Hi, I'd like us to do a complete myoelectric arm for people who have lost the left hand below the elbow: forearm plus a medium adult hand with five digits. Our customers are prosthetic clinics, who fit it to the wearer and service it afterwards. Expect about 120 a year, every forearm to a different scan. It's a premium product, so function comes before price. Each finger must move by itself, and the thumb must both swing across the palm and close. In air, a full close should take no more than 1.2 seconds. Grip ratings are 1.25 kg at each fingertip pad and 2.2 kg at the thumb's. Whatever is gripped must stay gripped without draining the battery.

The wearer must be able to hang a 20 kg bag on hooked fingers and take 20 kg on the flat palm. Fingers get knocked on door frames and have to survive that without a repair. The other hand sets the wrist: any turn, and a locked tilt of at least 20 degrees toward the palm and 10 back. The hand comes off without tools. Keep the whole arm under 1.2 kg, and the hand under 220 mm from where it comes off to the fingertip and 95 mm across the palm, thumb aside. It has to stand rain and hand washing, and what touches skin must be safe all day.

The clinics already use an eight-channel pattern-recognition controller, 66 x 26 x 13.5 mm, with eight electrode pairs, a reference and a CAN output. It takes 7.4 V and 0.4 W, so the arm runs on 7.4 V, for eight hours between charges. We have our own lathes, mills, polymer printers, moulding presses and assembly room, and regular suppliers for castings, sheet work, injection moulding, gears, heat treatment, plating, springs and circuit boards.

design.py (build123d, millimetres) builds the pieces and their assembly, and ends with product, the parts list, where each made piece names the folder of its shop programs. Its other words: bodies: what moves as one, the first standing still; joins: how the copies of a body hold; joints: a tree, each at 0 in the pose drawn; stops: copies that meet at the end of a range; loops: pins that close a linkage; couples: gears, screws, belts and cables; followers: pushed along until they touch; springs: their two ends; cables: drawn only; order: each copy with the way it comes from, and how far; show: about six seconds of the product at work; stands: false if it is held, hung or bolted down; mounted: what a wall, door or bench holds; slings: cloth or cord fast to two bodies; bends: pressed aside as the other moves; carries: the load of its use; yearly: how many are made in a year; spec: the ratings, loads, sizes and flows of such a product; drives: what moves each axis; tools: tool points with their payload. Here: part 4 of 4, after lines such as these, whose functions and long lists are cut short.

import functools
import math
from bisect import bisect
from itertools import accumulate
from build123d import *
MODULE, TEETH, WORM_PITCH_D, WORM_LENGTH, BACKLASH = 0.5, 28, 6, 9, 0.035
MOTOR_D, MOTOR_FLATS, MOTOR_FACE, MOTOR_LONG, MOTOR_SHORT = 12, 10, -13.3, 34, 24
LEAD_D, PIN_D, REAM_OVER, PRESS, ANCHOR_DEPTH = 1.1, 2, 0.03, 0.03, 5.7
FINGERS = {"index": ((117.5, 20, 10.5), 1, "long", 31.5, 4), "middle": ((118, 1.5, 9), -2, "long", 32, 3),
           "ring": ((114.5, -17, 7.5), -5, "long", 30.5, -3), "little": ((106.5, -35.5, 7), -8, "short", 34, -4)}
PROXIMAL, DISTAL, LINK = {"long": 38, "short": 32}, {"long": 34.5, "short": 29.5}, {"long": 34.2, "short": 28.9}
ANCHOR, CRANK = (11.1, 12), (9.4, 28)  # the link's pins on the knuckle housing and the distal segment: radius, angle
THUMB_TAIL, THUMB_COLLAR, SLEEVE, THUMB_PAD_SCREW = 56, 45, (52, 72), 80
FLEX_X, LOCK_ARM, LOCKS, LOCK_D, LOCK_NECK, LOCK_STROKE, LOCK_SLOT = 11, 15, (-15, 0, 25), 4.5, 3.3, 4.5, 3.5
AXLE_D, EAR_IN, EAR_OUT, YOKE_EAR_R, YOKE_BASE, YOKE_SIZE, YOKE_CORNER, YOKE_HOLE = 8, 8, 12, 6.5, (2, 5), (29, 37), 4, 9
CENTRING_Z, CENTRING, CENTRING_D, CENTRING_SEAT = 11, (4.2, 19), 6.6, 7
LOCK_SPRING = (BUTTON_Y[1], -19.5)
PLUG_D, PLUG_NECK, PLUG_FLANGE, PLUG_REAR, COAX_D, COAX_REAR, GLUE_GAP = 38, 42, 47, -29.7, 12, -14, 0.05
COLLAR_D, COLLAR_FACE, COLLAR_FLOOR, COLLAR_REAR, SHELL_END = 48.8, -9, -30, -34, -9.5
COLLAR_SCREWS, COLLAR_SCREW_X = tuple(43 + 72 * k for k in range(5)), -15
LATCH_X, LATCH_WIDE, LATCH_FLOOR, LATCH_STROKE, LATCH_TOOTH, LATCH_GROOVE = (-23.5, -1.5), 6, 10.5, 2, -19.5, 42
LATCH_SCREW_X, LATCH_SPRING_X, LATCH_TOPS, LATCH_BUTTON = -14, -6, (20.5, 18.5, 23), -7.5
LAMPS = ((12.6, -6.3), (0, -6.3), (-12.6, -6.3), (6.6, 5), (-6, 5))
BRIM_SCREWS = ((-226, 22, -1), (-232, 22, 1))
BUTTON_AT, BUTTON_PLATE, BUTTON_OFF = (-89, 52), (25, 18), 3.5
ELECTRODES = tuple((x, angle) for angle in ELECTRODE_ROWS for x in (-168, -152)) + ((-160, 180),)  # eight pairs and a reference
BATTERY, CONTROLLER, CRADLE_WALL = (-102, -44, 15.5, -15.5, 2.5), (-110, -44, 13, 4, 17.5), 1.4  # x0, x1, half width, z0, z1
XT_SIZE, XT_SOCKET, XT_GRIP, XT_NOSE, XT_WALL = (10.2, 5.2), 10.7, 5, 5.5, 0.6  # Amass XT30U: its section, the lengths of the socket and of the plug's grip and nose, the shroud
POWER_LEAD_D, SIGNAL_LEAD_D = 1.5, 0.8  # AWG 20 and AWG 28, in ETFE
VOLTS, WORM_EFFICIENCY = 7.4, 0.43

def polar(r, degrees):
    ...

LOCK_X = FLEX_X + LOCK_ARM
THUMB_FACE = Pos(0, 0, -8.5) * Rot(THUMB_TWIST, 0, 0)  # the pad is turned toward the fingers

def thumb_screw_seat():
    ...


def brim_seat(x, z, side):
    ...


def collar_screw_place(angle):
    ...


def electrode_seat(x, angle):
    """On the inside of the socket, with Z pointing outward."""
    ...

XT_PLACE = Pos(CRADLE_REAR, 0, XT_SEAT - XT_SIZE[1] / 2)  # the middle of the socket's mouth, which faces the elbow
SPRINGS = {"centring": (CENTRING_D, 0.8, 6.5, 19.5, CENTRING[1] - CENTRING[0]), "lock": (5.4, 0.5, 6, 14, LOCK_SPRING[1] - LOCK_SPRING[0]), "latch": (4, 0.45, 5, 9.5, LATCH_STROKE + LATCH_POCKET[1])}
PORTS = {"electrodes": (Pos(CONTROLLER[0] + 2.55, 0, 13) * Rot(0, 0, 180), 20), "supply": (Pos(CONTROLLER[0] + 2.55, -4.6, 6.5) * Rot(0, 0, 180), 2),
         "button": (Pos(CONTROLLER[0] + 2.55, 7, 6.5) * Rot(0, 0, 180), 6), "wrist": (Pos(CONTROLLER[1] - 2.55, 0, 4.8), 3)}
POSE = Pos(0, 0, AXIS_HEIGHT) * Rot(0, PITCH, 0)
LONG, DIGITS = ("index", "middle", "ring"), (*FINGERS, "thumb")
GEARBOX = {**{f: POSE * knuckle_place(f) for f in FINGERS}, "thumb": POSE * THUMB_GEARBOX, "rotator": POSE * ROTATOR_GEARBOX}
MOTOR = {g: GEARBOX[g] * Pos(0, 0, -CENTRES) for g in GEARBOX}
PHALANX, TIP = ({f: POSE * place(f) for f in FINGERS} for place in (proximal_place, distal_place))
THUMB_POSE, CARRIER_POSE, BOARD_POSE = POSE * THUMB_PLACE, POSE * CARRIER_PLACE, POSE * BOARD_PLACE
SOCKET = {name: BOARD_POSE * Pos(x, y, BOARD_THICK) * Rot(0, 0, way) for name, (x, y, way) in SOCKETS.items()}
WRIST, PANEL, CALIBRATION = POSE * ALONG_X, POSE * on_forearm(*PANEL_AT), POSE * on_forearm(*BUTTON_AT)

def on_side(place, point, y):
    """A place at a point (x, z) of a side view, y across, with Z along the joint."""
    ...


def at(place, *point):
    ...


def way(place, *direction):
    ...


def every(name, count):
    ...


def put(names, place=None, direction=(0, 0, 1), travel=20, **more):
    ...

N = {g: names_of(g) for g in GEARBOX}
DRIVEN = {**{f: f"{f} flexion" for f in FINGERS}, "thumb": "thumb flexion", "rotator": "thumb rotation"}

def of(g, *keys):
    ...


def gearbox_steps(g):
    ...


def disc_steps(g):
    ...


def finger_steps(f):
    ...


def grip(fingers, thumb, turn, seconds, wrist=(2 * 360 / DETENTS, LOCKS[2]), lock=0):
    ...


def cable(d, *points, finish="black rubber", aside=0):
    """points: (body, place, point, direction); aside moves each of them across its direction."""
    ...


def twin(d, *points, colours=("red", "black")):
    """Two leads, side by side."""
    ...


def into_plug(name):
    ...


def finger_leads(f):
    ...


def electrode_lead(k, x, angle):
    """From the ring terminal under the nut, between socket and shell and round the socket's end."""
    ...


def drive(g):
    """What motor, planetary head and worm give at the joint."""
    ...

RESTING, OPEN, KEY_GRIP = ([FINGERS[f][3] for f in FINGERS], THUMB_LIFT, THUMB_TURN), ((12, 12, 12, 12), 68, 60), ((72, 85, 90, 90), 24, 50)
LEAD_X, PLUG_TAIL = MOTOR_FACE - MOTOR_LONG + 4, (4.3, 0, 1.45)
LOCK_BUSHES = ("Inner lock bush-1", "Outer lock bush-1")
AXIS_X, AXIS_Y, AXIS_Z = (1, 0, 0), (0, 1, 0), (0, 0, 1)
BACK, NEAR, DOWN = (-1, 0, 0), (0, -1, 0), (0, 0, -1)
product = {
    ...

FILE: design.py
    "stops": [
        {"joint": "wrist release", "at": 0, "between": ["Latch-1", "Latch screw-1"]}, {"joint": "wrist release", "at": LATCH_STROKE, "between": ["Latch-1", "Wrist plug-1"]},
        {"joint": "wrist lock", "at": 0, "between": ["Lock clip-1", "Inner lock bush-1"]}, {"joint": "wrist lock", "at": LOCK_STROKE, "between": ["Lock button-1", "Outer lock bush-1"]},
        *({"joint": "wrist flexion", "at": end, "between": ["Lock pin-1", "Yoke-1"]} for end in (LOCKS[0], LOCKS[2])),
    ],
    "loops": [{"between": [f"{f} link", f"{f} distal"], "at": at(on_side(TIP[f], polar(*CRANK), 0)), "axis": way(TIP[f], *AXIS_Y)} for f in FINGERS],
    "couples": [{"follows": f"{g} worm", "drive": DRIVEN[g], "ratio": -TEETH, "between": of(g, "worm", "wheel")} for g in GEARBOX],
    "followers": [{"joint": f"wrist index {k}", "between": [f"Index ball-{k}", "Collar-1"], "toward": -1} for k in (1, 2, 3)],
    "springs": [
        *({"copy": f"Centring spring-{k}", "from": ["wrist", at(POSE, CENTRING[0], 0, z)], "to": ["palm", at(POSE, CENTRING[1], 0, z)]} for k, z in ((1, -CENTRING_Z), (2, CENTRING_Z))),
        {"copy": "Lock spring-1", "from": ["lock", at(POSE, LOCK_X, LOCK_SPRING[0], 0)], "to": ["palm", at(POSE, LOCK_X, LOCK_SPRING[1], 0)]},
        {"copy": "Latch spring-1", "from": ["wrist", at(POSE, LATCH_SPRING_X, 0, -LATCH_FLOOR)], "to": ["latch", at(POSE, LATCH_SPRING_X, 0, -LATCH_FLOOR - SPRINGS["latch"][4])]},
    ],
    "bends": [*(["Thumb boot-1", piece] for piece in ("Thumb carrier-1", "Wrist plug-1", *of("thumb", "disc", "tapped", "disc screw"))),
              ["Wrist cover-1", "Latch-1"], ["Wrist panel-1", "Wrist plug-1"], ["Knuckle block-1", N["index"]["case"]]],
    "slings": [["Thumb boot-1", "palm", "thumb"], ["Wrist cover-1", "palm", "wrist"]],
    # The worms lock themselves (4.8 degrees of lead, 6 of friction), so a grip or a side load on the thumb is held without current, and there is no brake.
    "drives": [drive(g) for g in GEARBOX],
    "tools": [{"on": "Palm plate-1", "at": at(POSE, 90, -5, 14), "payload_kg": 20},
              *({"on": N[f]["pad"], "at": at(TIP[f], DISTAL[FINGERS[f][2]] - 8, 0, 3), "payload_kg": 1.25} for f in FINGERS),
              {"on": "Thumb grip tip-1", "at": at(THUMB_POSE, THUMB_PAD_SCREW + 4, 0, -2), "payload_kg": 2.2}],
    # Rails. 7.4 V, 6 A peak: battery (2S, protected) > battery leads > 6.3 A fuse and switch in the power panel > power leads (AWG 20) with their 15 A plug and socket > coaxial
    #   slip ring > hand lead > hand board (two 3 A poles each for plus and minus, two for the CAN bus, one empty). 3.3 V, 0.15 A: the board's regulator, for processor, encoders and lamps.
    #   7.4 V, 0.06 A: the panel's second outlet, behind its switch and a 0.5 A fuse > supply leads (AWG 28) > 1 A plug > controller.
    # Bus: controller > 1 A plug (CAN high, empty, CAN low) > wrist leads (AWG 28) > the slip ring's other two poles. No motor current passes through the controller.
    # Motors, by the board's six MOSFET bridges with gate drivers U1 to U6: index, middle, ring, little and thumb flexion, held to 1 A each, on 1 A plugs; thumb rotation,
    #   2.5 A, on a 3 A plug; 5.8 A for all six together. Each motor's lead has two cores from its bridge, and four that bring its encoder 3.3 V and ground and take A and B
    #   to the processor, which stops a stalled digit and holds one that creeps; the six cores are drawn as a red and a black bundle
    # Sensors: 17 electrodes, one lead each, and the calibration button with its lamp go to the controller; the three keys sit on the board.
    # Stop: the panel's switch cuts the 7.4 V rail, and with it every drive. There is no brake and no fan.
    "cables": [
        *(lead for f in FINGERS for lead in finger_leads(f)),
        *twin(LEAD_D, ("thumb", MOTOR["thumb"], (LEAD_X, 0, MOTOR_D / 2), (0.5, 0, 1)), ("thumb", THUMB_POSE, (29, 4, 2), (-1, 0.5, 0)), ("thumb", THUMB_POSE, (15, 10.5, 3), (-1, 0.2, 0.2)),
              ("thumb carrier", CARRIER_POSE, (4, -11.3, 8), (-0.2, 0, -1)), ("palm", POSE, (41, 7, -4), (-0.6, 0.3, -1)), ("palm", POSE, (35.2, 11, -13.5), (-0.1, 0, -1)), into_plug("thumb")),
        *twin(LEAD_D, ("palm", MOTOR["rotator"], (MOTOR_FACE - MOTOR_SHORT, 0, 0), BACK), ("palm", POSE, (55, -24.3, -11.5), (-0.3, 0.05, -1)), into_plug("rotator")),
        cable(2.6, ("wrist", POSE, (COAX_REAR, 0, 0), AXIS_X), ("wrist", POSE, (YOKE_BASE[1], 0, 0), (1, 0, -0.1)), ("palm", POSE, (LOCK_X - 4.5, -0.4, -5.5), (1, 0, -0.6)), into_plug("wrist")),
        *twin(SIGNAL_LEAD_D, ("forearm", POSE * PORTS["wrist"][0], PLUG_TAIL, AXIS_X), ("forearm", POSE, (COLLAR_REAR - 3, 0, 6.25), AXIS_X), colours=("yellow", "green")),
        *twin(POWER_LEAD_D, ("forearm", POSE, (BATTERY[0], -6, -8), BACK), ("forearm", POSE, (-117, -20, -2), (-0.5, -0.6, 0.6)), ("forearm", PANEL, (6, -5, -6), (-0.1, 0, 1))),
        *twin(POWER_LEAD_D, ("forearm", PANEL, (16, -5, -6), (0.1, 0, -1)), ("forearm", POSE, (-109, -26, -3), (0, 0.1, -1)), ("forearm", POSE, (-106, -14, -19), (0.3, 1, -0.3)),
              ("forearm", POSE * XT_PLACE, (-XT_GRIP, 0, 0), AXIS_X)),
        *twin(POWER_LEAD_D, ("forearm", POSE * XT_PLACE, (XT_SOCKET, 0, 0), AXIS_X), ("forearm", POSE, (BATTERY[1] - 4.5, 0, -20.5), AXIS_X),
              ("forearm", POSE, (BATTERY[1] + 1.5, 0, -14.5), (0.01, 0, 1)), ("forearm", POSE, (BATTERY[1] + 1.5, 0, -9.5), (0.01, 0, 1)), ("forearm", POSE, (COLLAR_REAR - 3, 0, -4), AXIS_X)),
        *twin(SIGNAL_LEAD_D, ("forearm", PANEL, (13, 3, -6), (0.1, 0, -1)), ("forearm", POSE, (-119, -14, 15), (0, 0.7, -0.7)), into_plug("supply")),
        *twin(LEAD_D, ("forearm", CALIBRATION, (BUTTON_OFF - 6, 0, -6), BACK), ("forearm", POSE, (-103, 0, 27), (-0.6, 1, 0)), ("forearm", POSE, (-116, 17, 14), (-0.4, 0, -1)), into_plug("button")),
        *(electrode_lead(k, *spot) for k, spot in enumerate(ELECTRODES)),
    ],
    "order": [
        *(step for f in FINGERS for step in finger_steps(f)),
        *gearbox_steps("thumb"), *gearbox_steps("rotator"),
        {"group": "thumb", "steps": [put("@thumb gearbox"), put("Thumb carrier-1", CARRIER_POSE, DOWN, 40), *disc_steps("thumb"), put("Thumb tip-1", THUMB_POSE, AXIS_X, 30),
                                     put("Thumb screw-1", THUMB_POSE, AXIS_Y), put("Thumb grip tip-1", THUMB_POSE * THUMB_FACE, (0.6, 0, 0.8)), put("Tip screw-5", THUMB_POSE * thumb_screw_seat())]},
        {"group": "wrist", "steps": [put("Wrist plug-1"), put("Coaxial socket-1", POSE, BACK), put("Wrist seal-1", POSE, BACK),
                                     *(put([f"Index plunger-{k}", f"Index ball-{k}"], POSE, BACK) for k in (1, 2, 3)),
                                     put("Latch spring-1", POSE, DOWN), put("Latch-1", POSE, DOWN), put("Latch screw-1", POSE, DOWN), put("Yoke-1", POSE, AXIS_X),
                                     put(every("Yoke screw", 4), POSE, AXIS_X, 30), put(every("Centring spring", 2), POSE, AXIS_X, 30)]},
        {"group": "board", "steps": [put("Hand board-1"), put([*every("Motor socket", 5), "Power socket-1", "Supply socket-1"], BOARD_POSE), put(every("Key switch", 3), BOARD_POSE, DOWN)]},
        {"group": "back", "steps": [put("Faceplate-1"), put("Keypad-1", BOARD_POSE), put(every("Light pipe", len(LAMPS)), BOARD_POSE, DOWN), put("@board", BOARD_POSE), put(every("Board screw", 4), BOARD_POSE),
                                    *(put(N[d]["plug"], SOCKET[d], AXIS_X, 3.4) for d in DIGITS),
                                    put("Power plug-1", SOCKET["rotator"], AXIS_X, 5), put("Supply plug-1", SOCKET["wrist"], AXIS_X, 5)]},
        {"group": "cuff", "steps": [put("Wrist cover-1"), put("Wrist panel-1", POSE, DOWN)]},
        {"group": "hand", "steps": [
            put("Chassis-1"), *(put(bush, POSE, NEAR, 35) for bush in LOCK_BUSHES), put("@wrist", POSE, BACK, 40), put("Wrist axle-1", POSE, NEAR), put("Wrist axle-2", POSE, AXIS_Y),
            put("@rotator gearbox", POSE, DOWN, 40), put(every("Rotator screw", 2), POSE, DOWN), put("@thumb", CARRIER_POSE, AXIS_Z, 40),
            put("Rotation shaft-1", POSE, AXIS_X, 90), put("Carrier screw-1", CARRIER_POSE, AXIS_Y), put("Knuckle block-1", POSE, AXIS_X),
            *(put(f"@{f} finger", GEARBOX[f], AXIS_X, 70) for f in FINGERS), put(every("Splay pin", 4), POSE),
            put("@back", POSE, DOWN, 30), put(every("Faceplate screw", 3), POSE, AXIS_Z, 30), put("@cuff", POSE, BACK, 100),
            put("Lock pin-1", POSE, NEAR, 35), put("Lock clip-1", POSE, AXIS_Z, 30), put("Lock spring-1", POSE, NEAR), put("Lock button-1", POSE, NEAR),
            put("Thumb boot-1", THUMB_POSE, AXIS_X, 130), put("Thumb sleeve-1", THUMB_POSE, AXIS_X, 50), put("Palm plate-1", path=[way(POSE, 0, 0, 34), way(POSE, 0, -90, 0)]), put(every("Palm screw", 5), POSE)]},
        {"group": "socket", "steps": [put("Inner socket-1"),
                                      *(step for k, spot in enumerate(ELECTRODES, 1) for step in (put(f"Electrode-{k}", POSE * electrode_seat(*spot), DOWN, 10),
                                                                                                  put(f"Electrode nut-{k}", POSE * electrode_seat(*spot), AXIS_Z, 10)))]},
        {"group": "controller", "steps": [put("Controller-1"), put("Wrist lead plug-1", POSE, AXIS_X, 10)]},
        {"group": "supply", "steps": [put("Collar-1"), put("Coaxial plug-1", POSE, BACK), put("Cradle-1", POSE, BACK), put(every("Cradle screw", 2), POSE, BACK, 60),
                                      put("Power lead socket-1", POSE, DOWN, 10), put("Battery-1", POSE, BACK, 50), put("@controller", POSE, BACK, 50),
                                      put(["Electrode lead plug-1", "Button lead plug-1", "Supply lead plug-1"], POSE, BACK, 10)]},
        {"group": "forearm", "steps": [
            put("Forearm shell-1"), put("Bezel-1", PANEL), put(["Power panel-1", "Charging port-1"], PANEL), put("Calibration button-1", CALIBRATION), put("@supply", POSE, AXIS_X, 110),
            *(put(f"Collar screw-{k}", POSE * collar_screw_place(angle)) for k, angle in enumerate(COLLAR_SCREWS, 1)),
            put("Power lead plug-1", path=[way(POSE, -25, 0, 0), way(POSE, -200, 0, 45)]),
            put("@socket", POSE, (-1, -0.03, 0.08), 200),
            *(step for k, spot in enumerate(BRIM_SCREWS, 1) for step in (put(f"Brim nut-{k}", POSE * brim_seat(*spot), DOWN, 10), put(f"Brim screw-{k}", POSE * brim_seat(*spot), AXIS_Z, 10)))]},
        put("@hand"), put("@forearm", POSE, BACK, 30, aside={"Latch-1": way(POSE, 0, 0, LATCH_STROKE)}),
    ],
    "show": [grip(*RESTING, 0.2, (0, 0), LOCK_STROKE), grip(*OPEN, 1, lock=LOCK_STROKE), grip(*OPEN, 0.2), grip((66, 66, 88, 88), 34, 10, 1.1), grip((25, 25, 25, 25), 62, 10, 0.8),
             grip((90, 90, 90, 90), 62, 10, 0.8), grip((72, 85, 90, 90), 55, 60, 0.5), grip(*KEY_GRIP, 0.6), grip(*KEY_GRIP, 0.2, lock=LOCK_STROKE),
             grip(*RESTING, 1, (0, 0), LOCK_STROKE), grip(*RESTING, 0.2, (0, 0))],
    "carries": [{"on": [N[f]["proximal"] for f in FINGERS], "newtons": 200, "way": way(POSE, *AXIS_X)}],
    "stands": False,
    "mounted": ["Inner socket-1"],
    # Here water drains through the palm, past sealed motors and bearings, gear cases closed on liquid gasket
    # and a varnished board; only the wrist's contacts and the keypad have squeezed seals
    "spec": {"grams": 1035, "volts": VOLTS},
}
